A plastics moulder needs a small six-axis industrial arm for each of its presses. The arm picks metal inserts from a table, sets them in the open mould and goes back for more, through two or three shifts. Gripper and insert usually weigh about 1 kg, and a few jobs reach 4 kg. The moulder's own technicians keep the arms running, so a worn drive part should be changed in place, and no loose hose may snag on a mould. If power fails, the arm must hold its load. If the control fails, no axis may overrun.

The arm works indoors at 5 to 40 °C. It bolts to tables with four M8 holes on a 150 mm square and two 6 mm dowels 110 mm apart, 75 mm ahead of the centre. Tools fit ISO 9409-1-31.5-4-M5. The controller already stands beside the press.

About 1,500 arms a year are wanted, at a middle price. The maker is a machine builder with its own foundry. It cannot heat-treat castings, and its machines place bores no closer than 0.03 mm.

| Need | Target |
|---|---|
| Payload | 4 kg, centred up to 50 mm beyond the tool face |
| Reach, base axis to wrist centre | 600 mm |
| Speed of the slowest axis | at least 400°/s |
| Turn of the base | at least ±150° |
| Repeatability | ±0.03 mm |
| Width across the arm, between press columns | at most 220 mm |
| Mass, for two people to lift | at most 30 kg |
| Drive supply from the controller | 200 V, 1,100 W in all |
| Lines to the gripper | nine wires on a 9-pin D-sub, four 4 mm air tubes |
| Service | worn drive parts changed with the arm bolted down |

# The design

**What each joint has to hold**

The worst case is the arm stretched out level with 4 kg centred 50 mm beyond the tool face. I split the 600 mm reach into a 100 mm offset from the base axis to the shoulder axis and two links of 250 mm. The tool face lies 65 mm beyond the wrist centre. The payload then hangs 615 mm from the shoulder axis J2 and asks 4 × 9.81 × 0.615 = 24 N m. The links add about 28 N m, from estimated masses of 4.9, 2.7, 2.8 and 1.0 kg at 0.12, 0.25, 0.38 and 0.53 m. J2 must hold about 52 N m, or 34 N m with the usual 1 kg.

At the elbow J3 the payload asks 14.3 N m at 365 mm, and forearm and wrist add about 6. At J5 it is 4.5 N m at 115 mm, plus about 0.3.

**Gears and motors**

A good planetary gearhead has about 3 arc minutes of backlash, which is 0.5 mm at 600 mm. That rules it out for ±0.03 mm, so every joint gets a strain wave reducer with its own crossed roller bearing.

For J2 the size 20 unit is rated at 33 N m, less than even the everyday load. The size 25 geared 50 to 1 gives 51, a shade under the 52 N m of the extreme case. A larger unit would need a bigger barrel: the size 25's 110 mm seat already leaves 3 mm of wall in the 116 mm arm root. So J2 has this size geared 80 to 1, rated at 82 N m, with a 1 to 1 belt on two pulleys of 30 teeth. The controller limits J2 to a peak of 127 N m, as at J1, and to 400°/s, for which the reducer's maker must allow 5,333 rpm at the input.

A 400 W motor with 1.27 N m, geared 80 to 1 at 70% efficiency, gives 71 N m at J2. A 150 W motor would give 27. J1 gets the same motor and reducer size. At J3, 150 W gives 0.48 × 70 × 0.7 = 23.5 N m against about 21. The three wrist joints take 50 W each. J4 gives 7.3 N m and J5 is held to its reducer's 5.4, both against 4.8. J6's 3.7 N m holds 4 kg up to 94 mm off its axis. The motors add up to 1,100 W.

Each motor has a spring-applied brake. At J2 it holds 1.3 × 80 = 104 N m, twice the load.

**Keeping inside 220 mm**

The simplest J2 has its motor in line with the reducer. That motor is 112 mm long, and from the shoulder wall at 70 mm it would end 182 mm from the middle, where I have 110. So the motors lie beside their joints and drive through toothed belts. A belt also frees the middle of J1 and J4 for cables, and since it runs ahead of the reducer, its stretch is divided by 50 or more at the joint.

For the upper arm I compare a single beam beside the forearm with a fork round it. Beside a 111 mm forearm, the 102 mm J3 motor makes 213 mm before any wall or cover. The fork has 140 mm between its cheeks and carries the elbow on both sides, and the J3 belt runs outside one cheek. Its cheeks stand 85 mm from the middle and the covers add 14, so the arm is 198 mm wide.

**Links that are castings**

The links are hollow, with rooms for motors and cables that are wider than their openings. Pressure die casting cannot take the sand cores that this needs, and milling from solid would waste most of the metal. At 1,500 a year, steel dies for gravity casting pay. I use A356 as cast, since there is no heat treatment, and make up for its softness with thread length: the M4 reducer screws at J2 enter it by 8 mm, two diameters.

A strain wave reducer wants its input shaft true to its toothed ring. At J2 and J3 the ring's seat and the bore for the shaft's flange are therefore bored without moving the table. With 0.03 mm of position error the run-out may still be too great, so the fitter clocks it and turns the flange by a screw pitch at a time until it is least.

At J1, J2 and J3 that flange, its seal, bearings, shaft and wave generator form one cartridge. The J2 wave generator is 62 mm across and passes a 65 mm bore, so a worn seal or bearing comes out sideways with the arm still together. The same screws hold the reducer, and taking off a belt frees its joint from its brake, so the arm could fall. J2 and J3 are therefore opened one at a time, with the gripper off and the arm first set where it cannot drop; the manual and a label inside each cover show the pose. For J2 the upper arm leans right back on its rubber pad with the forearm level behind it, and about 26 N m of its own weight press it down. For J3 the upper arm leans 45° forward and the forearm hangs straight down. When a reducer itself is changed, a second technician carries the part of the arm that comes out. Before a belt comes off at J4, J5 or J6, the hand must hang straight down, or it may drop.

The J1 ring and output disc are turned from C45 steel. Motor plates and cable plates are laser-cut steel. The hollow covers are moulded ABS; the flat ones underneath are steel sheet.

**The wrist**

A J6 motor in the hand would be simple, but its 76 mm length would move the tool face out from 65 to 141 mm. J5 would then need 39.2 × 0.191 = 7.5 N m against 5.4. I put both wrist motors in the forearm, about 115 mm behind the wrist. J5 is driven by belt. J6 goes by belt to a cross shaft on the J5 axis and through a pair of mitre gears. Their 0.05 mm of backlash at a 7.2 mm radius is divided by 50, which leaves 0.007 mm at 50 mm from the tool axis. The wrist body is milled from 6061 plate; the J6 housing and tool flange are turned from stainless bar.

**Cables that twist**

One harness runs inside the arm, through a 23 mm sleeve at J1 and an 18.4 mm sleeve at J4, and crosses J2 and J3 on the side away from the belts. I allow 500° of twist per metre. J1 turns ±170° and gets 340 mm of free length; J4 turns ±200° and gets 418 mm, most of it in a loop at the back of the elbow. Steel plates and brackets tie the harness on both sides of each joint that it crosses. Nine wires and four air tubes end in a plate on the forearm, with the D-sub and four push-in fittings.

**Stops**

J1 stops steel on steel: a collar under the shoulder meets an M8 screw head on the ring at a lever of 65 mm. The drive's 127 N m makes 2 kN there. J2 lands on rubber pads, J3 and J5 on urethane. J4 and J6 have no hard stop: they turn through more than a full circle from end to end, and a fixed pair would meet too soon.

**Building and servicing it**

The shoulder goes onto the base with its reducer. Then come the J1 cartridge and motor, the upper arm, elbow, forearm and a wrist built on the bench. Belts slide onto plain pulleys while the motors are loose, and slots in the motor plates set the tension. The harness follows, and the covers go on last. The encoders' battery lies under a cover with three screws.

**Check against the brief**

The stops and narrower ranges that I ask for under control failure are not yet in the model that follows, and they hold up its release. The tool adapter with its screws and pin, the braided sleeve and the labels inside the covers are not in it either, and must still be added to the parts list.

- Payload: met. At full stretch J2 holds 52 N m, against 71 from its motor and 82 in its reducer. J3 to J6 hold 4 kg within their ratings, J5 with the tool adapter on too, if the braided sleeve adds no more than 0.15 N m.
- Reach: met, 100 + 250 + 250 = 600 mm.
- Speed: met if J2's reducer may run at 5,333 rpm. J2 is slowest: its motor's 6,000 rpm / 80 would give 450°/s, but the controller holds it to 400. Greased units of this size usually allow 5,600 rpm; the maker must confirm it.
- Base turn: met, ±170°, or ±150° if a buffer takes 20° at each end.
- Repeatability: to be tested. One encoder step is under 0.001 mm at 600 mm, so reducers and castings will decide it.
- Width: met, 198 mm.
- Mass: met by estimate, 27 kg against 30; the first arm must be weighed.
- Supply: met, 200 V and 1,100 W.
- Gripper lines: met in number, but they leave the arm on the forearm. The last 220 mm or so to the tool face run outside, tied to M4 holes on forearm and wrist, so the wish for no loose hose is only partly met. A braided sleeve comes with the arm and, clamped on forearm, wrist and gripper, holds them close; its slack is still to be tried over J5's and J6's full travel. At 500° per metre, even ±160° at J6 needs 320 mm between wrist and gripper, more than the whole run. So the sleeve needs a guided loop there, or J6 a narrower range on jobs with lines; this stays open.
- Table: met. Four 11 mm holes on a 150 mm square take the M8 bolts; a 6 mm hole and a 6 × 8 mm slot, 110 mm apart and 75 mm ahead of the centre, take the dowels.
- Tool face: met with the adapter that comes with the arm. The bare flange has the right bolt circle, threads and pin hole, but misses both centring diameters. The centre bore is 12 mm instead of the standard's 20, because the counterbores of the reducer's screws begin at 19 mm across. The outside is 60 mm instead of 40, so a tool that centres on either needs the adapter. This is an aluminium disc 40 mm across and 10 mm thick, with a 12 mm spigot below and a 20 mm bore above. The tool's screws and pin go right through it into the flange, and come with it, 10 mm longer. At J5 the payload then asks 4 × 9.81 × 0.125 = 4.91 N m and the 30 g adapter 0.02. J6 housing, reducer and tool flange make 0.28 × 0.040 + 0.26 × 0.050 + 0.11 × 0.062 = 0.031 kg m, and shaft, bearings and screws 0.002, so the wrist asks 0.033 × 9.81 = 0.32. That is 5.25 N m in all, against 5.4. The braided sleeve's pull comes on top: it must be measured, and the sleeve made softer if it takes more than the 0.15 left.
- Service in place: met at J2, J3, J5 and J6, though a new reducer at J2 or J3 also means drawing back the harness. The J4 belt encircles the harness, which must first be unplugged and drawn back. Missed at J1, whose belt is reached from under the base, so the arm has to come off its table. Could the moulder's tables have an opening there, to change it from below once the harness is unplugged here too?
- Power failure: met by the brakes. They hold 104 N m at J2 against 52, 0.5 × 70 = 35 at J3 against 21, 19 at J4 and J5 against about 5, and 15 at J6, whose axis the load is centred on. J1 carries no weight.
- Control failure: missed at J4 and J6, which have no hard stops; an overrun at J4 would overtwist the harness. The other stops are sized for the drives' peak torque, not for a loaded run-in at full speed, so that case is missed too. I estimate that J1's takes about 165°/s with the arm stretched out. After a hard hit the struck parts are changed. J4 and J6 must be cut to about ±160°, so that a fixed pair can stop each. With J4 near zero the gripper then has a dead angle of 40°, for which the moulder's jobs must be checked. The other stops must be sized and tested for full speed: J1's has to take (450 / 165)² = 7.4 times the energy, and can spend 20° at each end on a buffer, if one that strong fits the 9.5 mm gap between ring and shoulder.
- 5 to 40 °C: to be tested. The J2 support bearing sits 0.013 to 0.045 mm tight, and aluminium outgrows its 78 mm ring by about 0.00075 mm per degree. The loosest fit grips up to some 17 degrees above assembly temperature, and retaining compound holds beyond that. How warm the motors get under closed covers at 40 °C has still to be worked out and measured.
- Two or three shifts: not shown. The life of reducers, bearings and belts must be calculated from the torques and speeds of the moulder's cycle, and the harness run on a rig to find how often it is due.
- Price: not costed. Reducers, motors, castings and assembly must be priced at 1,500 a year before release.

The weakest spot is the J4 cable loop. Its tightest bend is about 17 mm in radius, closer than I like, so the harness counts as a wear part and is changed whole.

design.py (build123d, millimetres) builds the pieces and their assembly, and ends with product, the parts list, where each made piece names the folder of its shop programs. Its other words: bodies: what moves as one, the first standing still; joins: how the copies of a body hold; joints: a tree, each at 0 in the pose drawn; couples: gears, screws, belts and cables; order: each copy with the way it comes from, and how far; show: about six seconds of the product at work; stands: false if it is held, hung or bolted down; mounted: what a wall, door or bench holds; part_of: the larger machine; yearly: how many are made in a year; spec: the ratings, loads, sizes and flows of such a product; drives: what moves each axis; tools: tool points with their payload; harnesses: wires and cables with their ends, holds and runs, cut to length; tolerances: datums, sizes and fits that matter, by piece. Part 1 of 5:

FILE: design.py
"""Compact six-axis industrial arm: 600 mm reach, 4 kg payload, 27 kg."""
import functools
import math
from collections import defaultdict, namedtuple

from build123d import *


# ------------------------------------------------------------------ axes
# Links are drawn with the upper arm upright and the forearm level, each about its own axis: x forward, y to the left.
J2_X, J2_Z, UPPER_ARM, FOREARM, FLANGE = 100, 320, 250, 250, 65
POSE = dict(J1=18, J2=6, J3=-13, J4=180, J5=83, J6=0)
RANGE = dict(J1=(-170, 170), J2=(-160, 65), J3=(-51, 225), J4=(-200, 200), J5=(-135, 135), J6=(-360, 360))
SPEED = dict(J1=450, J2=400, J3=514, J4=553, J5=553, J6=720)
PAYLOAD = 4

# ------------------------------------------------------------------ shop standards
STOCK = 1.5  # left on a casting's machined faces
PRINT = 16  # length of a core print
DRAFT, CORE_R = 1, 2.5  # of the castings: degrees of draft, radius of inside corners
LEAD, SEAL_LEAD = 0.5, 25  # lead-in chamfer; degrees of the cone that opens a shaft seal's lip
SQUEEZE = 0.5  # of a urethane buffer under its screws' washers, which seat on spacers that much shorter
CAPTIVE = 0.2  # interference of those spacers in the urethane
EDGE_R, BLEND_R = 2, 3  # of rounded outside edges, and of blends between walls
EDGE_BREAK = 0.3  # a chamfer or ball mill takes this off the castings' cut edges, which are drawn square
MARK_DEPTH = 0.7  # of the joints' zero marks
TIGHT, EASY = 0.02, 0.04  # on the diameter: interference of a press fit, clearance of a pilot
HEAVY = 0.03  # interference under a pressed wave generator (H7/s6)
END_PLAY = 0.3  # left along a shaft whose bearings sit in different pieces
SLIP = 0.03  # a dowel's hole in the piece that lifts off is reamed this much larger
PLATE_SLIP = 0.05  # the same in the shoulder plate, whose journal finds its bearing before the screws are tightened
BELT_TRAVEL = 1.5  # of a motor plate in its slots, each way
SEAL_ROOM = (4, 1.2)  # for a 1.5 mm O-ring round a spigot: more diameter, depth
PITCH = {2.5: 0.45, 3: 0.5, 4: 0.7, 5: 0.8, 6: 1, 8: 1.25, 10: 1}  # M10 is the lamp's fine thread
CLEAR = {2.5: 2.9, 3: 3.4, 4: 4.5, 5: 5.5, 6: 6.6, 8: 9}
COUNTERBORE = {3: 6, 4: 7.5, 5: 9.5, 6: 11}

# ------------------------------------------------------------------ drives
RATIO = dict(J1=50, J2=80, J3=50, J4=50, J5=80, J6=50)
# Hat-type strain wave units: z = 0 is the flexspline's flange, z = length the circular spline's face.
Hat = namedtuple("Hat", "size od length flange ring spline_od spline teeth_d mouth outer_pcd inner_pcd screw seals torque grams")
HAT25 = Hat(25, 110, 34, 3.3, 22, 85, 10, 63.5, 88, 102, 77, 4, (91, 67), 51, 1310)
HAT25_80 = HAT25._replace(size="25-80", torque=82)  # the same unit geared 80 to 1, for J2
HAT20 = Hat(20, 90, 29, 3, 20.5, 70, 7.5, 50.8, 70, 84, 62, 3, (73, 54), 33, 810)
HAT17 = Hat(17, 80, 26.5, 3, 19, 60, 6.5, 43.2, 60, 74, 54, 3, (63, 46), 21, 570)
# Flat cup units of the wrist: the short size 14 gear set, 11 long, which its maker houses to order in a thin crossed roller bearing. z = 0 is the output face.
CUP_OD, CUP_LENGTH, CUP_OUTPUT, CUP_TEETH_D, CUP_PCD, CUP_OUTPUT_PCD, CUP_PILOT = 54, 17.5, 40, 35.6, 47, 25, 13
CUP_TORQUE, CUP_PILOT_L = dict(J5=5.4, J6=3.7), 0.9
CUP_BEARING = CUP_PILOT_L + END_PLAY  # the input shaft's bearing floats in the output's bore, behind the pilot
# Servo motors, with their shafts shortened to order.
Motor = namedtuple("Motor", "watts square corner stator brake encoder pilot pcd screw screws shaft stub torque holds grams")
M400 = Motor(400, 60, 38.5, 62, 28, 22, 50, 70, 4, 4, 14, 24, 1.27, 1.3, 1600)
M150 = Motor(150, 40, 26, 58, 22, 22, 30, 46, 3, 4, 8, 20, 0.48, 0.5, 800)
M50 = Motor(50, 38, 25.5, 36, 18, 22, 30, 45, 3, 2, 8, 14.6, 0.16, 0.3, 450)
Stage = namedtuple("Stage", "pitch width driver driven teeth")  # belt pitch and width; teeth of motor pulley, driven pulley and belt
STAGE = dict(J1=Stage(5, 12, 25, 39, 69), J2=Stage(5, 12, 30, 30, 74), J3=Stage(3, 9, 30, 42, 141),
             J4=Stage(3, 6, 30, 39, 67), J5=Stage(3, 6, 30, 24, 104), J6=Stage(3, 6, 30, 30, 107))
MOTOR = dict(J1=M400, J2=M400, J3=M150, J4=M50, J5=M50, J6=M50)
BEARING = {"686": (6, 13, 5), "688": (8, 16, 5), "6800": (10, 19, 5), "6802": (15, 24, 5), "6805": (25, 37, 7),
           "6807": (35, 47, 7), "6808": (40, 52, 7), "6810": (50, 65, 7), "6812": (60, 78, 10)}
FLAT, CENTRE_HOLE = 0.5, 1.8  # depth of the flats that set screws bear on, and of the shafts' 60 degree centres


def k5(d):
    """A journal for a bearing of bore d, or a pilot without play."""
    return d + (0.005 if d <= 15 else 0.01)


def push_seat(d):
    """The low limit of a K6 seat, for an outer ring that lies against a shoulder under a steady belt pull."""
    return d - 0.01


def slide_seat(d):
    """The low limit of a G6 seat, for the outer ring of a shaft's floating bearing."""
    return d + 0.01


def grip_seat(d):
    """The low limit of a P6 seat from 50 to 80 across, 0.013 to 0.045 tight. The ring goes in with retaining compound, which holds it when the aluminium is warm."""
    return d - 0.045


def polar(r, angle, at=(0, 0)):
    return at[0] + r * math.cos(math.radians(angle)), at[1] + r * math.sin(math.radians(angle))


def circle_of(d, count, start=0):
    return [polar(d / 2, start + 360 * k / count) for k in range(count)]


def swung(points, angle=0, at=(0, 0)):
    c, s = polar(1, angle)
    return [(at[0] + u * c - v * s, at[1] + u * s + v * c, *more) for u, v, *more in points]


def four(u, v):
    return [(u, v), (-u, v), (-u, -v), (u, -v)]


def centres(stage):
    """Distance between the pulleys that the belt's length gives."""
    free = stage.pitch * (stage.teeth - (stage.driver + stage.driven) / 2) / 4
    return free + math.sqrt(free ** 2 - (stage.pitch * (stage.driven - stage.driver) / math.pi) ** 2 / 8)


def outer_holes(hat):
    return circle_of(hat.outer_pcd, 12, 15)


def inner_holes(hat):
    return circle_of(hat.inner_pcd, 16, 11.25)


CUP_HOLES, J6_CUP_TURN = circle_of(CUP_PCD, 8), 22.5
J5_CUP_SCREWS = CUP_HOLES[1::2]
J6_CUP_SCREWS = four(*polar(CUP_PCD / 2, J6_CUP_TURN))  # beside the wrist body and its hub, where a straight driver passes
CUP_OUTPUT_HOLES = [polar(CUP_OUTPUT_PCD / 2, a + d) for a in (90, 180, 270) for d in (-17, 17)]

# ------------------------------------------------------------------ base
FOOT, FOOT_T, FOOT_SEAT, FOOT_PITCH, FOOT_HOLE = 180, 17, 15, 150, 11
FOOT_PINS = [(75, -55), (75, 55)]  # a 6 x 8 slot and a 6 H7 hole
COLUMN_D, COLUMN_H, COLUMN_WALL = 160, 170, 6
PAD_Y, PAD_Z, PAD_L, PAD_PITCH, PAD_BEVEL = 77, 154, 90, 75, 0.5
BOX_X, BOX_TOP, BOX_WALL, BOX_FLOOR = -157, 162, 5, 9
BOX = [(66, 2, 4), (66, 117, 12), (55, BOX_TOP, 5), (-55, BOX_TOP, 5), (-66, 117, 12), (-66, 2, 4)]
REAR_T, GLAND_T = 3, 2
REAR_SCREWS = [(57, 12), (-57, 12), (46, 152), (-46, 152)]
GLANDS, GLAND_SCREWS = [(-36, 47), (6, 47)], swung(four(42, 19), at=(-15, 47))
AIR_PORTS, USER_SOCKET = [(y, z) for y in (-47, -28) for z in (97, 79)], (-25, 119)
BLANK_AT, BLANK_PITCH = (23, 122), 48
SCREEN_EARTHS = [(y, 18) for y, _ in GLANDS]
J1_ANGLE = 169
J1_MOTOR, J1_SHELF, SHELF_T, HEAT_SHEET_Z = polar(centres(STAGE["J1"]), J1_ANGLE), 44, 7, 85
J1_PLATE_SCREWS = [(10, -46), (34, -37), (35, 37)]  # from the motor's axis, along the belt
J1_KEY_HOLE, CAP_Z = swung(J1_PLATE_SCREWS, J1_ANGLE - 180, J1_MOTOR)[0], 163.5
BOTTOM_RECESS, BOTTOM_SCREWS = 3.5, [(80, 0), (0, 80), (0, -80), polar(36, J1_ANGLE, J1_MOTOR)]
GUARD_ANGLE, GUARD_Z, GUARD_T, GUARD_R, GUARD_HOLE, GUARD_SCREWS = 225, 24, 2, 34, 30, four(64, 7)
GUARD_LUG = 7  # thickness of the two lugs that carry it
GUARD_TIE = (79, 192)  # radius and angle
J1_SLEEVE_BORE, J1_SLEEVE_D = 23, 26
RING_T, RING_SPIGOT, RING_FOOT, RING_BORE, RING_DOWEL = 17, 124, 143, 64, (71, 0)
RING_SCREWS, RING_STOP = circle_of(142, 8, 22.5), polar(73, 225)
SHROUD_D, SHROUD_H, SHROUD_MARKS = 129, 9, (0, 90, 180)  # the ring's upper step, which stands still round the disc, and its marks
J1_SEAT, J1_LOWER_BEARING, J1_BELT_Z = 153.5, 88, 32
J1_FLANGE_SCREWS = circle_of(77, 4, 45)
DISC_D, DISC_T, DISC_PILOT, DISC_SCREWS = 125, 9, 88, [polar(59, a + d) for a in (45, 135, 225, 315) for d in (-14, 0, 14)]
DISC_RIM = 4.5  # under the heads of those screws

# ------------------------------------------------------------------ shoulder
SHOULDER_Z, SHOULDER_FLOOR, SHOULDER_Y, SHOULDER_RECESS = 196.5, 10, 68, 65.5
SHOULDER_PLAN = [(67, -68, 7), (67, 68, 7), (-59, 68, 6), (-79, 30, 8), (-79, -30, 8), (-59, -68, 6)]
ROOF = [(80, 227.1), (53.5, 277.4), (16.2, 301.5), (-90, 303.4)]
LID_FOOT, LID_SLOPE = (-79, 246), 39.5  # the top cover's seam
LID_SCREWS = [(9, 0), (77, 58), (77, -58)]  # up the seam, across
CHEEK_IN, CHEEK_OUT, COVER_DEPTH, RIM = 61, 85, 14, 4
BARREL_R, HEEL, HEEL_R = 58, (10, 248), 50
CHEEK_ANGLE = math.degrees(math.atan2(J2_Z - HEEL[1], J2_X - HEEL[0]))
SHOULDER_CHEEK = [(*HEEL, HEEL_R), *swung([(26, -2, 50), (63, -84.5, -40)], CHEEK_ANGLE, HEEL), (J2_X, J2_Z, BARREL_R),
                  *swung([(63, 84.5, -40), (26, 2, 50)], CHEEK_ANGLE, HEEL)]
SHOULDER_COVER_SCREWS = [(-21, 279.5, 135), (33, 211.5, 303), (131, 281, 308), (68.5, 359.5, 129)]  # x, z, way out
SHOULDER_HOLES, SHOULDER_STOP = [(-48, 213), (-48, 253)], (57, 57)
STOP_SPIGOT, STOP_SPIGOT_L = 12, 36
J2_SEAT, J2_WALL, J2_BELT_Y, J2_ANGLE, J2_MOTOR_TURN = 29, 70, 87, 216.5, -32
J2_PILOT = 65  # of the seal flange
J2_MOTOR = polar(centres(STAGE["J2"]), J2_ANGLE, (J2_X, J2_Z))
J2_PLATE_SCREWS = [(0, 39), (0, -39), (39, 0)]
PLATE_FLOOR = 67
PLATE_SCREWS, PLATE_DOWELS = [(-30, 250), (-3, 289), (19, 287), (53, 262), (56, 240), (34, 229)], [(-31, 238), (47, 273)]
PLATE_WINDOW = [(8, 209, 5), (8, 280, 8), (-10, 280, 8), (-23, 262, 8), (-23, 228, 8), (-8, 209, 8)]
BOARD_POSTS = [(-54, 20), (-54, -20)]
J2_PADS, J2_PAD_T = [(237.2, 40), (207.8, -34)], 3  # each slope's normal, and the pad's place along it; the arm lands half a degree past its range

# ------------------------------------------------------------------ upper arm
ARM_Y, SEAM, SEAM_X = 60, 59, 50
FORK_IN, FORK_R, SADDLE, SADDLE_R = 70, 49, 130, 35
SCOOP_R, SCOOP_ANGLES = 68, (37.2, -40.3)
ARM_CHEEK = [(9, 86, 25), (18.9, 101, 30), (-251, 113, 300), (546.3, 192, -500), (0, UPPER_ARM, FORK_R),
             (-546.3, 192, -500), (251, 113, 300), (-18.9, 101, 30), (-9, 86, 25)]
ARM_COVER_SCREWS = [(42, UPPER_ARM, 0), (-42, UPPER_ARM, 180), (42, 130, 0), (-42, 130, 180)]
SEAM_DOWELS, FORK_FLOOR = [(38, 0), (-38, 12)], 7
SEAM_SCREWS, SEAM_LEAN, SEAM_GRIP = [(38, 36), (21, -33)], 20, 8  # a pair at each y; they lean toward the root's two bores, through which they are driven
SEAM_BOSS_R, SEAM_BOSS_H, SEAM_SPOT = (9, 6.5), 17.5, (8, 1.6)  # their front and rear bosses in the fork; diameter and depth of the spot faces on which the drill starts
ARM_HOLE_X, ARM_HOLES_REAR, ARM_HOLES_FRONT = 46.5, [(-76, 225), (-76, 143)], [(76, 107), (-76, 107)]
J3_SEAT, J3_WALL, J3_MOTOR_Y, J3_BELT_Y, J3_ANGLE, J3_MOTOR_TURN = 45, 78, 74.5, 89.3, 269.3, 45
J3_PILOT, J3_NOSE = 52, 2  # of the seal flange, whose nose reaches into the wave generator's face
J3_MOTOR = polar(centres(STAGE["J3"]), J3_ANGLE, (0, UPPER_ARM))
J3_PLATE_SCREWS = [(28, -8), (-8, 28), (29, 29)]
SUPPORT_WALL, SUPPORT_PILOT, SUPPORT_SCREWS = 77, 71, circle_of(80, 4, 45)  # the boring head for the J3 reducer's seat passes this pilot's bore
SUPPORT_D, SUPPORT_FLATS = 88, 73  # its flange lies between the bosses of the cover's screws
ARM_STOP_HOLES, ARM_STOP_SEAT = [(41, 66), (-41, 66)], 57.5  # M8, for the user's J2 stops
ARM_STOP_DEPTH = 16
LUG_HALF, LUG_Y, LUG_TOP = 7.5, 59.5, 200.5
STOP_R, STOP_HEAD, STOP_SEAT = 57, 13, 60.5  # the elbow's two M8 stop screws: their circle, head and seat
STOP_PAD_T, STOP_PAD_SCREWS, PAD_SPACER_D = 3, [(13, 0), (22, 0)], 4.5  # under the head; from there to the pad's two screws
STOP_PAD_AT = (STOP_SEAT + 4, UPPER_ARM - math.sqrt(STOP_R ** 2 - (LUG_HALF + STOP_PAD_T + STOP_HEAD / 2) ** 2))

# ------------------------------------------------------------------ elbow
ELBOW_REAR, ELBOW_FRONT, ELBOW_TOP, ELBOW_BOTTOM, ELBOW_Y, HEAD_X = -54, 61, 60, -75, 58, -86
ELBOW_HALF = [(41, ELBOW_BOTTOM, 5), (43, -49, 4), (54, -40, 5), (58, -22, 20), (58, 22, 20), (56, 36, 8), (52, 46.5, 4), (40, 49, 4), (22, ELBOW_TOP, 4)]
CREST_X, CREST_HALF = -29, [(33.8, 52.8, 1), (32.6, ELBOW_TOP, 1)]  # the block that carries the lamp, which the head cover continues
ELBOW_SECTION, HEAD_SECTION, CREST = (half + [(-y, z, r) for y, z, r in reversed(half)] for half in (ELBOW_HALF, ELBOW_HALF[:-1] + CREST_HALF, [(34.6, 48, 0), CREST_HALF[1]]))
ELBOW_SIDE = [(27, ELBOW_BOTTOM), (ELBOW_FRONT, -48), (ELBOW_FRONT, 47), (33, ELBOW_TOP)]
ELBOW_BOSS = (69, -65)
HEAD_SCREWS = [(48, 41.5, 40), (-48, 41.5, 140), (35, -68.5, -45), (-35, -68.5, -135)]
LAMP_AT, TOP_PAD_X, TOP_PAD_PITCH = (-39, -24), -12.5, 25
ELBOW_STOPS, ELBOW_SPARE_STOP = [polar(STOP_R, 26), polar(STOP_R, -21)], (40, 42)
HATCH_X, HATCH = -10, (25, 30)
HATCH_SCREWS = swung(four(20.5, 25.5), at=(HATCH_X, 0))
J4_SEAT, J4_WALL, J4_MOTOR_X, J4_BELT_X = 67, 33.5, 12.5, 23.3
J4_HUB, J4_SLEEVE_X, J4_SLEEVE_SEAT, J4_SLEEVE_GRIP = 6, 73.5, 22, 8
J4_SLEEVE_FIT = J4_SLEEVE_SEAT + 0.04  # H7/s6, which still grips in the warm casting
J4_MOTOR = (0, -centres(STAGE["J4"]))
J4_PLATE_SCREWS = [(24, 20), (-24, 20)]
GYRO_POSTS = [(42, 20), (42, -20)]

# ------------------------------------------------------------------ forearm and wrist
FORE_REAR, FORE_H, FORE_Y, FORE_WALL, FORE_NECK = 63, 46, 43, 5, 174
FORE_COVER, FORE_BULGE, WRIST_R, WRIST_Y, CROTCH = 4.5, 12.5, 30.5, 30.5, 181
FORE_COVER_SCREWS = [(FORE_NECK, 41, 90), (FORE_NECK, -41, -90), (238.5, 26.5, 90), (238.5, -26.5, -90), (277, 0, 0), (69.5, 0, 180)]
FACET_X, FACET_SLOPE, FACET_RUN_OUT = (95, 140), 28, 3  # on the four long edges, where the folded forearm turns in the fork's scoops
FORE_HOLES = [(x, y) for x in (169, FOREARM) for y in (38.5, -38.5)]
TRAY_Y, WRIST_MOTOR_Y, WRIST_MOTOR_Z, WRIST_BELT_Y = 36.5, 30, 20, 40.8
WRIST_MOTOR_X = {j: FOREARM - math.sqrt(centres(STAGE[j]) ** 2 - WRIST_MOTOR_Z ** 2) for j in ("J5", "J6")}
WRIST_PLATE_SCREWS = [(26, 10), (26, -1)]  # between the belt's strands
WRIST_PILOT, WRIST_PILOT_L, WRIST_COLLAR, WRIST_COLLAR_Y = 35, 3, 38, 34.5  # the wave generator passes the pilot's bore
WRIST_GLAND = (WRIST_PILOT + 1.6, 1.3)  # for a 1 mm O-ring round the pilot: diameter, depth
RETAINER_Y, RETAINER_T, RETAINER_ANGLE, RETAINER_SCREWS = 35.6, 1, 20, [(22.5, 0), (-22.5, 0)]
BUMPER_HALF, BUMPER_SPACER_D = (3.9, 19), 6
BUMPER_FLOOR, BUMPER_PEGS, PEG_D, PEG_L = 4, [(0, 10), (0, -10)], 4.5, 2.5  # of the J5 bumper
HOOD_X, HOOD_Y, HOOD_H, HOOD_SCREWS = (65, 97), 40, 14, [(71.5, 24), (71.5, -24)]
HOOD_PORTS, HOOD_ELBOW_X = [(21, 8), (-21, 8), (29.5, 4.2), (-29.5, 4.2)], 84
BODY_Y, NECK_X, NECK_Z, HUB_D, HUB_BORE, HUB_END = 10, 31, 22, 40, 32, 18.5
NECK_SCREWS = [(0, 13.5), (0, -13.5)]  # inside the J6 reducer's O-ring
HAND_D, FLANGE_T = 60, 5
TOOL_PCD, TOOL_PIN, TOOL_CENTRE = 31.5, 5, 12  # bolt circle and pin hole of ISO 9409-1-31.5-4-M5
MITRE_MODULE, MITRE_TEETH, MITRE_FACE, MITRE_BACK, MITRE_BORE = 0.8, 18, 3.2, 12, 6
MITRE_BACKLASH, MITRE_SHIM = 0.05, 0.5  # each gear's shim is chosen to its measured mounting distance
NECK_SEAT = 12  # depth of the seat for the bearing that locates the J6 shaft
MITRE_SPACER = (8.1, 10, NECK_X - NECK_SEAT - MITRE_BACK - MITRE_SHIM)  # bore, diameter, length; the J6 gear clamps that bearing's inner ring through it

TIE_T, TIE_PITCH, TIE_TAP = 2, 14, 7.1  # cable fixing plates
TIE_SCREWS = [(0, TIE_PITCH / 2), (0, -TIE_PITCH / 2)]
PLATE_BRACKET, PLATE_TIE = (13.5, 221), polar(104, 180 + CHEEK_ANGLE, (J2_X, J2_Z))
ROOT_BRACKET, ELBOW_TIE, ELBOW_TIE_DROP, FORE_TIE = (0, -2), (2, 0, 35.5), 12, (88, -9, -35)
# Earth points, machined and masked from the paint: the way each face looks, its level, and the screw's place
EARTH = {"base": ("-Z", GUARD_Z, (-11, -65)), "shoulder": ("-Y", -PLATE_FLOOR - 2, (88, 275)), "upper arm": ("-Y", -78.5, (23, 150)),
         "elbow": ("-X", ELBOW_REAR, (28, 40)), "forearm": ("-Y", FORE_TIE[1] - 0.5, (105, FORE_TIE[2]))}
BARB = 0.3  # on the J1 cable sleeve and its bush
SEALS = dict(J1=(40, 52, 7), J2=(20, 30, 7), J3=(14, 22, 3), J4=(25, 33, 4), Wrist=(12, 16, 3))  # shaft, bore, width

# ------------------------------------------------------------------ outlines


def wrap(circles, inset=0):
    """The face inside circles (x, y, r), taken anticlockwise, and the tangents between them; r < 0 is a hollow, r = 0 a corner."""
    rings = [(x, y, r - inset) for x, y, r in circles]
    ways = [math.degrees(math.atan2(b[1] - a[1], b[0] - a[0]) - math.acos((a[2] - b[2]) / math.dist(a[:2], b[:2])))
            for a, b in zip(rings, rings[1:] + rings[:1])]
    edges = []
    for k, (a, b) in enumerate(zip(rings, rings[1:] + rings[:1])):
        if a[2]:
            sweep = (ways[k] - ways[k - 1]) % math.copysign(360, a[2])
            edges.append(Edge.make_three_point_arc(*(polar(a[2], ways[k - 1] + sweep * t, a) for t in (0, 0.5, 1))))
        edges.append(Edge.make_line(polar(a[2], ways[k], a), polar(b[2], ways[k], b)))
    return Face(Wire(edges))


def outline(corners, inset=0, radius=0):
    """A polygon through corners (x, y) or (x, y, radius), drawn in by inset."""
    if sum(a[0] * b[1] - a[1] * b[0] for a, b in zip(corners, corners[1:] + corners[:1])) < 0:
        corners = corners[::-1]
    normals = [Vector(b[1] - a[1], a[0] - b[0]).normalized() for a, b in zip(corners, corners[1:] + corners[:1])]
    circles = []
    for k, (x, y, *given) in enumerate(corners):
        m, n, r = normals[k - 1], normals[k], given[0] if given else radius
        sign = math.copysign(1, m.cross(n).Z)
        r = sign * max(r - sign * inset, 1) if r else 0
        at = Vector(x, y) - (m + n) * ((inset + r) / (1 + m.dot(n)))
        circles.append((at.X, at.Y, r))
    return wrap(circles)


def oblong(u0, u1, v0, v1, radius=0):
    return outline([(u0, v0), (u1, v0), (u1, v1), (u0, v1)], radius=radius)


def disc(r, at=(0, 0)):
    return Pos(*at[:2]) * Face(Wire.make_circle(r))


def ear(x, y, way, r, reach=20):
    """A round-ended tongue from (x, y) outward: a screw's boss in a rim, or its pocket in a cover."""
    return wrap([(x, y, r), *swung([(reach, -r, 0), (reach, r, 0)], way, (x, y))])


def plane(axis, at):
    """Sketch planes whose coordinates are (y, z), (x, z) and (x, y)."""
    return {"X": Plane.YZ.offset(at), "Y": Plane.XZ.offset(-at), "Z": Plane.XY.offset(at)}[axis]


WAY = {sign + name: Vector(*v) * (1 if sign == "+" else -1) for name, v in dict(X=(1, 0, 0), Y=(0, 1, 0), Z=(0, 0, 1)).items() for sign in "+-"}


def slab(axis, a, b, *sketches, mode=Mode.ADD):
    """Extrudes sketches from a to b along an axis."""
    return extrude([plane(axis, a) * f for s in sketches for f in s.faces()], amount=abs(b - a), dir=WAY["+-"[b < a] + axis], mode=mode)


def prism(axis, a, b, sketch):
    """The solid, its way, and its faces that lie along that way."""
    way = WAY["+-"[b < a] + axis]
    body = Solid.extrude(plane(axis, a) * sketch.face(), way * abs(b - a))
    return body, way, [f for f in body.faces() if abs(f.normal_at().dot(way)) < 0.01]


def drafted(axis, a, b, sketch, true_at=None, angle=DRAFT, mode=Mode.ADD):
    """A slab that narrows toward b, the way its die leaves; the sketch has its size at true_at."""
    body, way, walls = prism(axis, a, b, sketch)
    return add(body.draft(walls, Plane(plane(axis, a if true_at is None else true_at).origin, z_dir=way), angle), mode=mode)


def cushion(axis, a, b, sketch, mode=Mode.ADD):
    """A slab with rounded edges: as part of a core it leaves fillets in the casting."""
    body, _, walls = prism(axis, a, b, sketch)
    return add(body.fillet(CORE_R, [e for f in body.faces() if f not in walls for e in f.edges()]), mode=mode)


def taper(axis, *levels, mode=Mode.ADD):
    """Lofts straight from each (place, sketch) to the next."""
    return add(Solid.make_loft([(plane(axis, at) * f).outer_wire() for at, f in levels], ruled=True), mode=mode)


def spun(profile):
    return Solid.revolve(Face(Wire.make_polygon([(d / 2, 0, z) for d, z in profile])), 360, Axis.Z)


def broken(profile, size=LEAD, keep=()):
    """A turned profile (diameter, z), anticlockwise, with its outside corners chamfered, but for those to keep."""
    points, out = [Vector(d / 2, z) for d, z in profile], []
    for corner, a, p, b in zip(profile, points[-1:] + points, points, points[1:] + points[:1]):
        c = min(size, (a - p).length / 2, (b - p).length / 2)
        out += [p + (a - p).normalized() * c, p + (b - p).normalized() * c] if p.X and (p - a).cross(b - p).Z > 0 and corner not in keep else [p]
    return [(round(2 * p.X, 3), round(p.Y, 3)) for p in out]


# ------------------------------------------------------------------ machined features
# Each cuts the piece being built and notes its sizes in FEATURES, from which the machining programs take them.
FEATURES = []
Side = namedtuple("Side", "plane out")


def side(way, at):
    """The face that looks along way ("+Y") at that coordinate."""
    return Side(plane(way[1], at), WAY[way])


def spots(on, points, up=0):
    return [Plane(on.plane.from_local_coords(tuple(p[:2])) + on.out * up, on.plane.x_dir, on.out).location for p in points]


def sink(kind, on, points, profile, **sizes):
    FEATURES.append(dict(kind=kind, out=on.out, at=[s.position for s in spots(on, points)], **sizes))
    add([s * spun(profile) for s in spots(on, points)], mode=Mode.SUBTRACT)


def drill(on, points, d, depth, above=0, reamed=False):
    """Holes whose full diameter goes depth deep; above: metal that may stand over the face."""
    mouth = [(d + 0.6, above), (d + 0.6, 0), (d, -0.3)][not above:] if reamed else [(d, above)]
    sink("ream" if reamed else "drill", on, points, [(0, above), *mouth, (d, -depth), (0, -depth - 0.18 * d)], d=d, depth=depth, above=above)


def tap(on, points, d, depth, above=0):
    core, deep = d - PITCH[d], depth + 2 * PITCH[d]
    sink("tap", on, points, [(0, above), (d, above), (d, -depth), (core, -depth), (core, -deep), (0, -deep - 0.18 * core)],
         d=d, depth=depth, above=above, pitch=PITCH[d], drilled=deep)


def spot_face(on, points, d, depth):
    sink("counterbore", on, points, [(0, 0), (d, 0), (d, -depth), (0, -depth)], d=d, depth=depth, above=0)


def counterbore(on, points, screw, head, depth):
    """Clearance holes for cap screws whose heads bear head below the face."""
    spot_face(on, points, COUNTERBORE[screw], head)
    drill(on, points, CLEAR[screw], depth)


def bore(on, at, d, depth, above=0, lead=0, fit=False):
    """A round recess; fit: a seat, H7."""
    mouth = [(d + 2 * lead, 0), (d, -lead)] if lead else [(d, above)]
    sink("bore", on, [at], [(0, above), *mouth, (d, -depth), (0, -depth)], d=d, depth=depth, above=above, lead=lead, fit=fit)


def back_bore(on, at, d, depth, height, through, lead):
    """A seat on the far side of a wall, depth below the face. A disc cutter that goes through the wall's bore roughs it, and it is bored from its open side."""
    mouth = -depth - height
    sink("back bore", on, [at], [(0, -depth), (d, -depth), (d, mouth + lead), (d + 2 * lead, mouth), (0, mouth)], d=d, depth=depth, height=height, through=through, lead=lead, fit=True)


def spigot(on, at, d, height, clear, lead=LEAD):
    """Leaves a spigot standing on the face, and clears the metal round it out to the diameter clear."""
    tip = [(d, height - lead), (d - 2 * lead, height)] if lead else [(d, height)]
    sink("spigot", on, [at], [(d, 0), *tip, (clear, height), (clear, 0)], d=d, height=height, clear=clear, lead=lead)


def pocket(on, sketch, height, cutter, facing=False):
    """Mills away what stands up to height over the face, inside the sketch; facing: the cutter may run past it."""
    faces = [on.plane * f for f in sketch.faces()]
    FEATURES.append(dict(kind="face" if facing else "pocket", out=on.out, faces=faces, height=height, cutter=cutter))
    extrude(faces, amount=height, dir=on.out, mode=Mode.SUBTRACT)


def skim(on, sketch, height=STOCK):
    pocket(on, sketch, height, 50, facing=True)


def zero_mark(on, at, length, way=0):
    """A round-bottomed notch in an edge that looks along way. Each joint has one on either link, and the two stand in line at zero."""
    cutter = 3 if length < 15 else 4
    r = cutter / 2 + 0.4
    pocket(on, wrap(swung([(r - MARK_DEPTH, 0, r), (2 * r, 0, r)], way, at)), length, cutter)


def earth_pad(link):
    """As part of a core, leaves a pad with machining stock for an earth screw."""
    way, level, at = EARTH[link]
    slab(way[1], level - STOCK, level + 2, disc(4.8, at), mode=Mode.SUBTRACT)


def earth_point(link, depth):
    way, level, at = EARTH[link]
    spot_face(side(way, level - STOCK), [at], 11, STOCK)
    tap(side(way, level), [at], 4, depth)


def turn(profile, lead=LEAD, keep=()):
    FEATURES.append(dict(kind="turn", profile=broken(profile, lead, keep)))
    add(spun(broken(profile, lead, keep)))


def neck(d, a, b):
    """A groove round a turned piece, down to the diameter d."""
    FEATURES.append(dict(kind="neck", d=d, ends=(a, b)))
    add(spun([(d, a), (d + 3, a), (d + 3, b), (d, b)]), mode=Mode.SUBTRACT)


# ================================================================== base
# A casting is its skin (with machining stock) less its room (the sand core, with its prints), and is then machined.


def teardrop(inset=0):
    return wrap([(0, 0, 85), (*J1_MOTOR, 41)], inset)


def on_j1_motor(points):
    return swung(points, J1_ANGLE - 180, J1_MOTOR)


@functools.cache
def base_skin():
    r, half, slope, neck_z = COLUMN_D / 2, FOOT / 2, math.tan(math.radians(DRAFT)), BOX_TOP + BLEND_R + 0.5
    section = outline([(0, -STOCK), (130, -STOCK), (130, FOOT_T - (130 - r) * slope), (r, FOOT_T, 6), (r, neck_z), (0, neck_z)])
    plan = [(half + 0.5, 0), (half - 0.6, half, 15), (0.6 - half, half, 15), (-half - 0.5, 0), (0.6 - half, -half, 15), (half - 0.6, -half, 15)]
    with BuildPart() as skin:
        revolve(Rot(0, 0, 180) * (Plane.XZ * section), Axis.Z)
        slab("Z", -STOCK, neck_z, outline(plan), mode=Mode.INTERSECT)
        fillet([e for e in skin.edges().filter_by_position(Axis.Z, FOOT_T - 1, FOOT_T) if math.hypot((e @ 0.5).X, (e @ 0.5).Y) > half - 1], 1.5)
        drafted("Z", neck_z, COLUMN_H + STOCK, Rot(0, 0, 180) * disc(r))
        slab("X", BOX_X, -30, outline(BOX))
        fillet([e for e in skin.edges(Select.NEW) if (e @ 0.5).Z > FOOT_T + 6], BLEND_R)
        for way in (1, -1):  # the side pads have draft, and a cast bevel of which the cutter leaves the foot
            taper("Y", *[(way * y, oblong(-PAD_L / 2 - more, PAD_L / 2 + more, PAD_Z - 9 - more, PAD_Z + 9 + more, 1))
                         for y, more in ((60, (PAD_Y - 60) * slope), (PAD_Y - PAD_BEVEL, 0), (PAD_Y + STOCK, -STOCK - PAD_BEVEL))])
        for at in four(FOOT_PITCH / 2, FOOT_PITCH / 2)[1:3]:  # scallops in the box beside the rear bolts
            taper("Z", (FOOT_T, disc(10.5, at)), (FOOT_T + 26, disc(8.5, at)), mode=Mode.SUBTRACT)
        taper("Z", (BOX_TOP - 1, disc(18, J1_KEY_HOLE)), (CAP_Z, disc(16.5, J1_KEY_HOLE)))
    return skin.part


@functools.cache
def base_room():
    r = COLUMN_D / 2 - COLUMN_WALL
    inside = outline([(y, max(z, BOX_FLOOR - BOX_WALL), 8) for y, z, _ in BOX], BOX_WALL)
    shelves = [(28, 31), (41, 31), (41, 70), (20, 70)], [(2, -38), (28, -31), (41, -31), (66, -75), (44, -85), (2, -52)]
    with BuildPart() as room:
        cushion("Z", -PRINT, BOX_TOP - BOX_WALL - 1, disc(r))
        slab("Z", 150, COLUMN_H + PRINT, disc(RING_SPIGOT / 2 - 2))
        slab("X", BOX_X - PRINT, -30, inside)
        slab("Z", -PRINT, FOOT_T, teardrop(11.5))
        slab("X", BOX_X - PRINT, BOX_X + 14, *[ear(y, z, math.degrees(math.atan2(z - 80, y)), 5) for y, z in REAR_SCREWS], mode=Mode.SUBTRACT)
        slab("Z", GUARD_Z + 0.5, GUARD_Z + 11, ear(*EARTH["base"][2], -90, 5), mode=Mode.SUBTRACT)
        earth_pad("base")
        for way in (1, -1):  # bosses behind the side pads
            slab("Y", way * 53.5, way * 80, *[ear(x, PAD_Z - 1, 90, 8.5) for x in (PAD_PITCH / 2, -PAD_PITCH / 2)], mode=Mode.SUBTRACT)
            slab("Y", way * 67, way * 80, oblong(-40, 40, PAD_Z - 14, 165), mode=Mode.SUBTRACT)
        slab("Z", J1_SHELF + 1, J1_SHELF + SHELF_T, *[outline(on_j1_motor(p), radius=3) for p in shelves], mode=Mode.SUBTRACT)
        slab("Z", J1_SHELF - STOCK, J1_SHELF + 1, *[disc(5, p) for p in on_j1_motor(J1_PLATE_SCREWS)], mode=Mode.SUBTRACT)
        slab("Z", HEAT_SHEET_Z - 19, HEAT_SHEET_Z + 19, outline(on_j1_motor([(-20, 32), (12, 32), (12, 60), (-20, 60)]), radius=2), mode=Mode.SUBTRACT)
        slab("Z", GUARD_Z - STOCK, GUARD_Z + GUARD_LUG, *[Rot(0, 0, GUARD_ANGLE + a) * oblong(58, 95, -12, 12, 3) for a in (0, 180)], mode=Mode.SUBTRACT)
    return room.part


def make_base():
    top, bottom, rear = side("+Z", COLUMN_H), side("-Z", 0), side("-X", BOX_X)
    feet, plate_screws = four(FOOT_PITCH / 2, FOOT_PITCH / 2), on_j1_motor(J1_PLATE_SCREWS)
    with BuildPart() as base:
        add(base_skin())
        add(base_room(), mode=Mode.SUBTRACT)
        skim(bottom, outline(four(91, 91)))
        pocket(side("-Z", BOTTOM_RECESS), teardrop(), BOTTOM_RECESS, 16)
        pocket(side("-Z", 2), oblong(-15, 15, 70, 100, 9) + oblong(-15, 15, -100, -70, 9), 2, 16)
        for a in (0, 180):
            pocket(side("-Z", GUARD_Z), Rot(0, 0, GUARD_ANGLE + a) * oblong(50, 70, -18, 18, 5.5), STOCK, 10)
        drill(bottom, feet, FOOT_HOLE, FOOT_T)
        drill(bottom, FOOT_PINS[1:], 6, FOOT_T + 1, reamed=True)
        pocket(side("-Z", FOOT_T + 1), wrap(swung([(0, -1, 3), (0, 1, 3)], at=FOOT_PINS[0])), FOOT_T + 1, 5)
        tap(side("-Z", BOTTOM_RECESS), BOTTOM_SCREWS, 3, 6.5)
        spot_face(side("-Z", J1_SHELF - STOCK), plate_screws[1:], 11, STOCK)
        spot_face(bottom, plate_screws[:1], 11, J1_SHELF)
        tap(side("-Z", J1_SHELF), plate_screws[1:], 4, SHELF_T + 1.5)
        drill(side("-Z", J1_SHELF), plate_screws[:1], 6, SHELF_T)
        tap(side("-Z", GUARD_Z), swung(GUARD_SCREWS, GUARD_ANGLE), 4, GUARD_LUG + 1.5)
        skim(top, disc(81))
        bore(top, (0, 0), RING_SPIGOT, 29, lead=LEAD, fit=True)
        tap(top, RING_SCREWS, 6, 12.5)
        drill(top, [RING_DOWEL], 5, 8, reamed=True)
        drill(side("+Z", CAP_Z), [J1_KEY_HOLE], 10, 8)
        spot_face(side("+Z", FOOT_T + BLEND_R), feet, 17.5, FOOT_T + BLEND_R - FOOT_SEAT)
        tap(rear, REAR_SCREWS, 4, 8)
        earth_point("base", 7.5)
        for way, name in ((1, "+Y"), (-1, "-Y")):
            pad = side(name, way * PAD_Y)
            pocket(side("+Z", PAD_Z - 9.5), oblong(-56, 56, way * PAD_Y, way * (PAD_Y + 19), 9), COLUMN_H - PAD_Z + 9.5, 16)
            tap(pad, [(PAD_PITCH / 2, PAD_Z), (-PAD_PITCH / 2, PAD_Z)], 8, 16)
            drill(pad, [(0, PAD_Z)], 6, 5, reamed=True)
    return base.part


def make_j1_ring():
    top, foot = COLUMN_H + RING_T, side("-Z", RING_FOOT)
    with BuildPart() as ring:
        turn([(RING_BORE, RING_FOOT + 1.2), (RING_BORE + 4, RING_FOOT + 1.2), (RING_BORE + 4, RING_FOOT), (RING_SPIGOT - 2 * EASY, RING_FOOT), (RING_SPIGOT - 2 * EASY, COLUMN_H),
              (COLUMN_D, COLUMN_H), (COLUMN_D, top), (SHROUD_D, top), (SHROUD_D, top + SHROUD_H), (DISC_D + 1, top + SHROUD_H), (DISC_D + 1, top),
              (HAT25.od, top), (HAT25.od, J1_SEAT), (RING_BORE, J1_SEAT)], 0.4)
        drill(foot, outer_holes(HAT25), CLEAR[4], J1_SEAT - RING_FOOT)
        tap(foot, J1_FLANGE_SCREWS, 4, 7.5)
        drill(side("-Z", COLUMN_H), [RING_DOWEL], 5 + SLIP, 8, reamed=True)
        counterbore(side("+Z", top), RING_SCREWS, 6, 7, RING_T)
        tap(side("+Z", top), [RING_STOP], 8, 12)
        for way in SHROUD_MARKS:
            zero_mark(side("+Z", top + SHROUD_H - 6), polar(SHROUD_D / 2, way), 6, way)
    return ring.part


def make_j1_disc():
    hat, top, seat = HAT25, DISC_T + 3, DISC_T - DISC_RIM
    with BuildPart() as output:
        turn([(slide_seat(47), 0), (hat.spline_od, 0), (hat.spline_od, -3), (90, -3), (90, 0), (hat.od - 1, 0), (hat.od - 1, seat), (DISC_D, seat), (DISC_D, DISC_T), (DISC_PILOT - 2 * EASY, DISC_T),
              (DISC_PILOT - 2 * EASY, top), (30, top), (30, 9), (43, 9), (43, 7.5 + END_PLAY), (slide_seat(47), 7.5 + END_PLAY)])
        counterbore(side("+Z", top), inner_holes(hat), 4, top - 4, top)
        drill(side("+Z", DISC_T), DISC_SCREWS, CLEAR[4], DISC_RIM)
    return output.part


def make_j1_seal_flange():
    low = J1_LOWER_BEARING - RING_FOOT
    with BuildPart() as flange:
        turn([(43, low - 2), (57, low - 2), (57, -9), (86, -9), (86, 0), (RING_BORE - EASY, 0), (RING_BORE - EASY, 6),
              (52, 6), (52, -1), (48, -1), (48, low + 8), (push_seat(47), low + 8), (push_seat(47), low), (43, low)])
        drill(side("+Z", 0), J1_FLANGE_SCREWS, CLEAR[4], 9)
    return flange.part


def sheet(t, sketch, *cutouts):
    """A flat blank; cutouts are sketches, or (diameter, points)."""
    holes = [f for c in cutouts for f in ([disc(c[0] / 2, p) for p in c[1]] if isinstance(c, tuple) else [c])]
    slab("Z", 0, t, sketch)
    if holes:
        slab("Z", 0, t, *holes, mode=Mode.SUBTRACT)
    FEATURES.append(dict(kind="blank", t=t, face=(sketch - holes if holes else sketch).face()))


def make_base_bottom_cover():
    with BuildPart() as cover:
        sheet(1.5, teardrop(0.5), (CLEAR[3], BOTTOM_SCREWS))
    return cover.part


def make_j1_pulley_guard():
    """Lies between the J1 pulley and the harness, and carries the cable sleeve's bush; the harness is tied to the neck of its long tongue."""
    (x, y), (reach, angle) = GUARD_SCREWS[0], GUARD_TIE
    half = [(GUARD_R - 10, 11), (reach - 8, 4), (reach + 4, 4), (reach + 4, 6.5), (reach + 7, 6.5)]
    tongue = outline(swung(half + [(u, -v) for u, v in reversed(half)], angle - GUARD_ANGLE), radius=1)
    with BuildPart() as guard:
        sheet(GUARD_T, disc(GUARD_R) + outline(four(x + 4.5, y + 4.5), radius=1) + tongue, (GUARD_HOLE, [(0, 0)]), (CLEAR[4], GUARD_SCREWS))
    return guard.part


def d_shape(at=(0, 0), grow=0):
    """The shell of a 9-way D-sub (IEC 60807-3, size E)."""
    return Pos(*at) * outline([(7.6, -4), (9, 4), (-9, 4), (-7.6, -4)], -grow, 2.4)


def d_posts(at):
    return [(at[0] + u, at[1]) for u in (12.5, -12.5)]


BLANK_SCREWS = [(BLANK_AT[0] + way * BLANK_PITCH / 2, BLANK_AT[1]) for way in (1, -1)]


def make_connector_plate():
    with BuildPart() as plate:
        sheet(REAR_T, outline(BOX, 1.5), (CLEAR[4], REAR_SCREWS), (12.2, AIR_PORTS), d_shape(USER_SOCKET, 0.6),
              wrap([(*GLANDS[0], 19), (*GLANDS[1], 19)]), Pos(*BLANK_AT) * outline(four(18, 8), radius=3))
        tap(side("+Z", REAR_T), GLAND_SCREWS + BLANK_SCREWS + d_posts(USER_SOCKET), 3, REAR_T + 1)
        tap(side("+Z", REAR_T), SCREEN_EARTHS, 4, REAR_T + 1.5)
    return plate.part


def make_gland_plate():
    with BuildPart() as plate:
        sheet(GLAND_T, outline(GLAND_SCREWS, -4.5, 1), (CLEAR[3], GLAND_SCREWS), (25.3, GLANDS))
    return plate.part


def make_blanking_plate():
    with BuildPart() as plate:
        sheet(1.5, Pos(*BLANK_AT) * outline(four(28.5, 12.5), radius=3), (CLEAR[3], BLANK_SCREWS))
    return plate.part


# ================================================================== shoulder
LID = Plane((LID_FOOT[0], 0, LID_FOOT[1]), x_dir=(polar(1, LID_SLOPE)[0], 0, polar(1, LID_SLOPE)[1]),
            z_dir=(polar(1, LID_SLOPE + 90)[0], 0, polar(1, LID_SLOPE + 90)[1]))
J2_AT = (J2_X, J2_Z)


def tray(cheek, screws):
    """The hollow inside a cheek's rim and its screw bosses."""
    return wrap(cheek, RIM) - [ear(*s, 5) for s in screws]


def j2_plate_outline(grow=0):
    return wrap([(39, 0, 7), (24, 24, 9), (0, 39, 7), (-24, 24, 6.5), (-24, -24, 6.5), (0, -39, 7), (24, -24, 9)], -grow)


def on_j2_motor(sketch):
    return Pos(*J2_MOTOR) * Rot(0, 0, J2_MOTOR_TURN) * sketch


@functools.cache
def shoulder_skin():
    low = SHOULDER_Z - STOCK
    with BuildPart() as skin:
        slab("Z", low, 310, outline(SHOULDER_PLAN))
        slab("Y", -70, 70, outline([(-90, low), (80, low), *ROOF]), mode=Mode.INTERSECT)
        split(bisect_by=LID, keep=Keep.BOTTOM)
        drafted("Y", CHEEK_IN, CHEEK_OUT + STOCK, wrap(SHOULDER_CHEEK), true_at=CHEEK_OUT)
        taper("X", (SHOULDER_RECESS, oblong(-7, 7, 180, 229, 4)), (SHOULDER_RECESS + 2, oblong(-10, 10, 177, 232, 7)), mode=Mode.SUBTRACT)
    return skin.part


@functools.cache
def shoulder_room():
    floor = SHOULDER_Z + SHOULDER_FLOOR
    with BuildPart() as room:
        cushion("Z", floor, 310, outline([(61, -54), (61, 60), (-57, 60), (-74, 28), (-74, -28), (-60, -54)], radius=5))
        slab("Y", -70, 70, outline([(-90, 190), (80, 190), *ROOF], 4.5, 10), mode=Mode.INTERSECT)
        split(bisect_by=LID.offset(-7), keep=Keep.BOTTOM)
        extrude(LID.offset(-10) * outline([(16, -26), (38, -52), (76, -52), (76, 52), (38, 52), (16, 26)], radius=5), amount=10 + PRINT, dir=LID.z_dir)
        slab("Z", SHOULDER_Z - PRINT, floor + 1, disc(DISC_PILOT / 2 - 2))
        slab("Z", floor, SHOULDER_Z + STOP_SPIGOT_L, ear(*SHOULDER_STOP, 45, STOP_SPIGOT / 2 + 5), mode=Mode.SUBTRACT)
        slab("Y", -50, -SHOULDER_Y - PRINT, outline(PLATE_WINDOW))
        slab("Y", 55, CHEEK_OUT, on_j2_motor(outline(four(32, 32), radius=10)))
        slab("Y", CHEEK_IN, CHEEK_OUT, disc(30.5, J2_AT))
        slab("Y", J2_WALL + STOCK, CHEEK_OUT + PRINT, tray(SHOULDER_CHEEK, SHOULDER_COVER_SCREWS))
    return room.part

def make_shoulder():
    bottom, rim, wall, seat = side("-Z", SHOULDER_Z), side("+Y", CHEEK_OUT), side("+Y", J2_WALL), side("-Y", -CHEEK_IN)
    with BuildPart() as shoulder:
        add(shoulder_skin())
        add(shoulder_room(), mode=Mode.SUBTRACT)
        skim(bottom, outline(SHOULDER_PLAN, -1))
        bore(bottom, (0, 0), DISC_PILOT, SHOULDER_FLOOR + 0.5, lead=LEAD, fit=True)
        tap(bottom, DISC_SCREWS, 4, SHOULDER_FLOOR + 2.5)
        drill(bottom, [SHOULDER_STOP], STOP_SPIGOT, STOP_SPIGOT_L + 1.5, reamed=True)
        tap(bottom, BOARD_POSTS, 3, SHOULDER_FLOOR + 1.5)
        zero_mark(side("-Z", SHOULDER_Z + 8), (SHOULDER_RECESS, 0), 8)
        skim(rim, wrap(SHOULDER_CHEEK, -1))
        tap(rim, SHOULDER_COVER_SCREWS, 4, 8)
        bore(wall, J2_AT, 87, 0, above=STOCK)
        pocket(wall, on_j2_motor(j2_plate_outline(BELT_TRAVEL + 0.2)), STOCK, 12)
        bore(wall, J2_AT, J2_PILOT + SEAL_ROOM[0], SEAL_ROOM[1])
        bore(side("+Y", J2_WALL - SEAL_ROOM[1]), J2_AT, J2_PILOT, 8.7, lead=0.3, fit=True)
        drill(wall, swung(inner_holes(HAT25), at=J2_AT), CLEAR[4], 9)
        tap(wall, swung(J2_PLATE_SCREWS, J2_MOTOR_TURN, J2_MOTOR), 4, 12)
        pocket(seat, wrap(SHOULDER_CHEEK, -0.8), SHOULDER_Y - CHEEK_IN, 20)
        tap(seat, PLATE_SCREWS, 4, 8.5)
        drill(seat, PLATE_DOWELS, 4, 8, reamed=True)
        bore(side("-Y", CHEEK_IN), J2_AT, HAT25.spline_od, J2_SEAT + HAT25.length - CHEEK_IN, lead=LEAD, fit=True)
        for way, y in (("+Y", SHOULDER_Y), ("-Y", -SHOULDER_Y)):
            tap(side(way, y), SHOULDER_HOLES, 4, 7)
        tap(Side(LID, LID.z_dir), LID_SCREWS, 4, 8.5)
    return shoulder.part


@functools.cache
def shoulder_plate_skin():
    with BuildPart() as skin:
        drafted("Y", -CHEEK_IN + STOCK, -CHEEK_OUT - STOCK, wrap(SHOULDER_CHEEK), true_at=-CHEEK_OUT)
        taper("Y", (-CHEEK_IN, disc(34, J2_AT)), (-50 + STOCK, disc(33, J2_AT)))
    return skin.part


@functools.cache
def shoulder_plate_room():
    with BuildPart() as room:
        drafted("Y", -CHEEK_OUT - STOCK, -PLATE_FLOOR - 1, tray(SHOULDER_CHEEK, SHOULDER_COVER_SCREWS), angle=2 * DRAFT)
        drafted("Y", -PLATE_FLOOR, -PLATE_FLOOR - 4, wrap([(*p, 5) for p in swung(TIE_SCREWS, CHEEK_ANGLE, PLATE_TIE)]), angle=5, mode=Mode.SUBTRACT)
        earth_pad("shoulder")
        drafted("Y", -PLATE_FLOOR - 2, -CHEEK_IN + STOCK, outline(PLATE_WINDOW), angle=2 * DRAFT)
        taper("Y", (STOCK - CHEEK_IN, disc(22, J2_AT)), (-CHEEK_IN - 2, disc(24.5, J2_AT)), (-PLATE_FLOOR - 2, disc(30, J2_AT)))
    return room.part


def make_shoulder_plate():
    floor = side("-Y", -PLATE_FLOOR - 1)
    with BuildPart() as plate:
        add(shoulder_plate_skin())
        add(shoulder_plate_room(), mode=Mode.SUBTRACT)
        skim(side("-Y", -CHEEK_OUT), wrap(SHOULDER_CHEEK, -1))
        tap(side("-Y", -CHEEK_OUT), SHOULDER_COVER_SCREWS, 4, 8)
        counterbore(floor, PLATE_SCREWS, 4, 1, 9)
        tap(floor, swung(TIE_SCREWS, at=PLATE_BRACKET), 4, 10)
        earth_point("shoulder", 11)
        tap(side("-Y", -PLATE_FLOOR - 4), swung(TIE_SCREWS, CHEEK_ANGLE, PLATE_TIE), 4, TIE_TAP)
        skim(side("+Y", -50), disc(35, J2_AT))
        bore(side("+Y", -50), J2_AT, 48, 13, lead=1)
        spigot(side("+Y", -ARM_Y - END_PLAY), J2_AT, 60 - EASY, 10 + END_PLAY, clear=72)
        pocket(side("+Y", -CHEEK_IN), wrap(SHOULDER_CHEEK, -3) - disc(32.5, J2_AT), 2, 20)
        zero_mark(side("+Y", -CHEEK_IN - 6), (J2_X + BARREL_R, J2_Z), 6)
        drill(side("+Y", -CHEEK_IN), PLATE_DOWELS, 4 + PLATE_SLIP, 8, reamed=True)
    return plate.part


def make_stop_collar():
    """The J1 stop, of tempered steel. Its long solid spigot takes the blow into the shoulder's corner post; it is set in retaining compound, and the ring under it keeps it in."""
    with BuildPart() as collar:
        turn([(0, -STOP_SPIGOT_L), (STOP_SPIGOT - SLIP, -STOP_SPIGOT_L), (STOP_SPIGOT - SLIP, 0), (16, 0), (16, 8.5), (0, 8.5)])
    return collar.part


def make_stop_pad():
    """The J3 buffer, of 95 Shore A urethane: a cradle for the whole head of a stop screw, and a tail that two screws clamp to the fork's lug."""
    r = STOP_HEAD / 2 + 0.1
    with BuildPart() as pad:
        drafted("Z", 0, STOP_PAD_T + 2, oblong(-5.5, STOP_PAD_SCREWS[1][0] + 4.5, -4.5, 4.5, 1))
        slab("Y", -5, 5, disc(r, (0, STOP_PAD_T + r)), outline([(7, 6), (8.5, STOP_PAD_T), (30, STOP_PAD_T), (30, 6)]), mode=Mode.SUBTRACT)
        slab("Z", 0, STOP_PAD_T, *[disc((PAD_SPACER_D - CAPTIVE) / 2, at) for at in STOP_PAD_SCREWS], mode=Mode.SUBTRACT)
    return pad.part


def make_j2_stop_pad():
    with BuildPart() as pad:
        sheet(J2_PAD_T, outline(four(50, 6), radius=2))
    return pad.part


# ================================================================== moulded covers
# Each lies with its rim on z = 0, and is its outside less its room.
COVER_WALL, COVER_SEAT, FORE_COVER_WALL = 2.5, 3, 2
COVER_R, FORE_COVER_R, LID_R = COVER_WALL / 2, FORE_COVER_WALL / 2, 2  # of the inside corners


def blunted(hollow, radius):
    """A cover's room with its ridges rounded, but for those of its open side: they are the moulding's inside corners."""
    body, faces = hollow.solid(), defaultdict(list)
    for face in body.faces().sort_by(Axis.Z)[1:]:
        for edge in face.edges():
            faces[edge].append(face)
    normals = {edge: [face.normal_at(edge @ 0.5) for face in pair] for edge, pair in faces.items() if len(pair) == 2}
    return body.fillet(radius, [edge for edge, (a, b) in normals.items() if a.get_angle(b) > 20 and not body.is_inside(edge @ 0.5 + (a - b).normalized() * 0.05)])


def screw_pockets(screws, d, r, seat, top, radius=COVER_R):
    for x, y, way in screws:
        with BuildPart(mode=Mode.PRIVATE) as recess:
            taper("Z", (seat, ear(x, y, way, r)), (top, ear(x, y, way, r + 0.12 * (top - seat))))
            fillet(recess.edges().group_by(Axis.Z)[0], radius)
        add(recess.part, mode=Mode.SUBTRACT)
    slab("Z", -1, seat + 1, *[disc(CLEAR[d] / 2, s) for s in screws], mode=Mode.SUBTRACT)


def pocket_walls(screws, r, top):
    for x, y, way in screws:
        taper("Z", (-1, ear(x, y, way, r)), (top, ear(x, y, way, r + 0.12 * (top + 1))), mode=Mode.SUBTRACT)


def side_cover(cheek, screws):
    """Outside and room of a cheek's cover: a bevelled rim that rounds into a flat face."""
    with BuildPart() as outside:
        taper("Z", *[(z, wrap(cheek, inset)) for z, inset in ((0, 0), (1.5, 0.1), (12.4, 5.2), (13.6, 6.5), (COVER_DEPTH, 8.2))])
        screw_pockets(screws, 4, 6, COVER_SEAT, COVER_DEPTH + 1)
    with BuildPart() as room:
        taper("Z", (0, wrap(cheek, 2.2)), (COVER_DEPTH - COVER_WALL, wrap(cheek, 7.5)))
        pocket_walls(screws, 7.8, COVER_DEPTH)
    return outside.part, blunted(room.part, COVER_R)


def shell(outside, room):
    with BuildPart() as cover:
        add(outside)
        add(room, mode=Mode.SUBTRACT)
    return cover.part


def shoulder_cover_right():
    return side_cover(SHOULDER_CHEEK, SHOULDER_COVER_SCREWS)


def shoulder_cover_left():
    return [mirror(half, Plane.XZ) for half in shoulder_cover_right()]


def arm_cover():
    return side_cover(ARM_CHEEK, ARM_COVER_SCREWS)


def lid_body(wall, flank=SHOULDER_Y):
    with BuildPart() as body:
        slab("Z", 240, 310, outline(SHOULDER_PLAN, wall))
        slab("Y", -70, 70, outline([(-100, 230), (10, 230), (10, 302), (-27, 302, 6), (-58, 286.5, 12), (-100, 247.5)], wall), mode=Mode.INTERSECT)
    with BuildPart() as lid:
        add(LID.to_local_coords(body.part))
        slab("X", -10, 110, outline([(flank, 0), (flank - 0.7, 30), (0.7 - flank, 30), (-flank, 0)]), mode=Mode.INTERSECT)
    return lid.part


def top_cover():
    screws = [(*LID_SCREWS[0], 180), (*LID_SCREWS[1], 90), (*LID_SCREWS[2], -90)]
    with BuildPart() as outside:
        add(lid_body(0))
        slab("Y", -70, 70, outline([(86.5, 0), (85.5, 20), (120, 20), (120, 0)]), mode=Mode.SUBTRACT)
        screw_pockets(screws, 4, 5, COVER_SEAT, 30)
    with BuildPart() as room:
        add(blunted(lid_body(COVER_WALL, SHOULDER_Y - COVER_WALL - 0.1), LID_R))
        pocket_walls(screws, 6.8, 30)
    return outside.part, blunted(room.part, COVER_R)


def head_body(wall):
    depth = ELBOW_REAR - HEAD_X
    with BuildPart() as body:
        taper("Z", (0, outline(HEAD_SECTION, wall)), (40, outline(HEAD_SECTION, wall + 1.2)))
        slab("X", -70, 70, outline([(70, -10), (15, depth, 5), (-27, depth, 5), (-60, 20, 8), (-88, -10)], wall), mode=Mode.INTERSECT)
        slab("Y", -90, 90, outline([(100, -10), (43, depth + 0.2, 5), (-43, depth + 0.2, 5), (-100, -10)], wall), mode=Mode.INTERSECT)
    return body.part
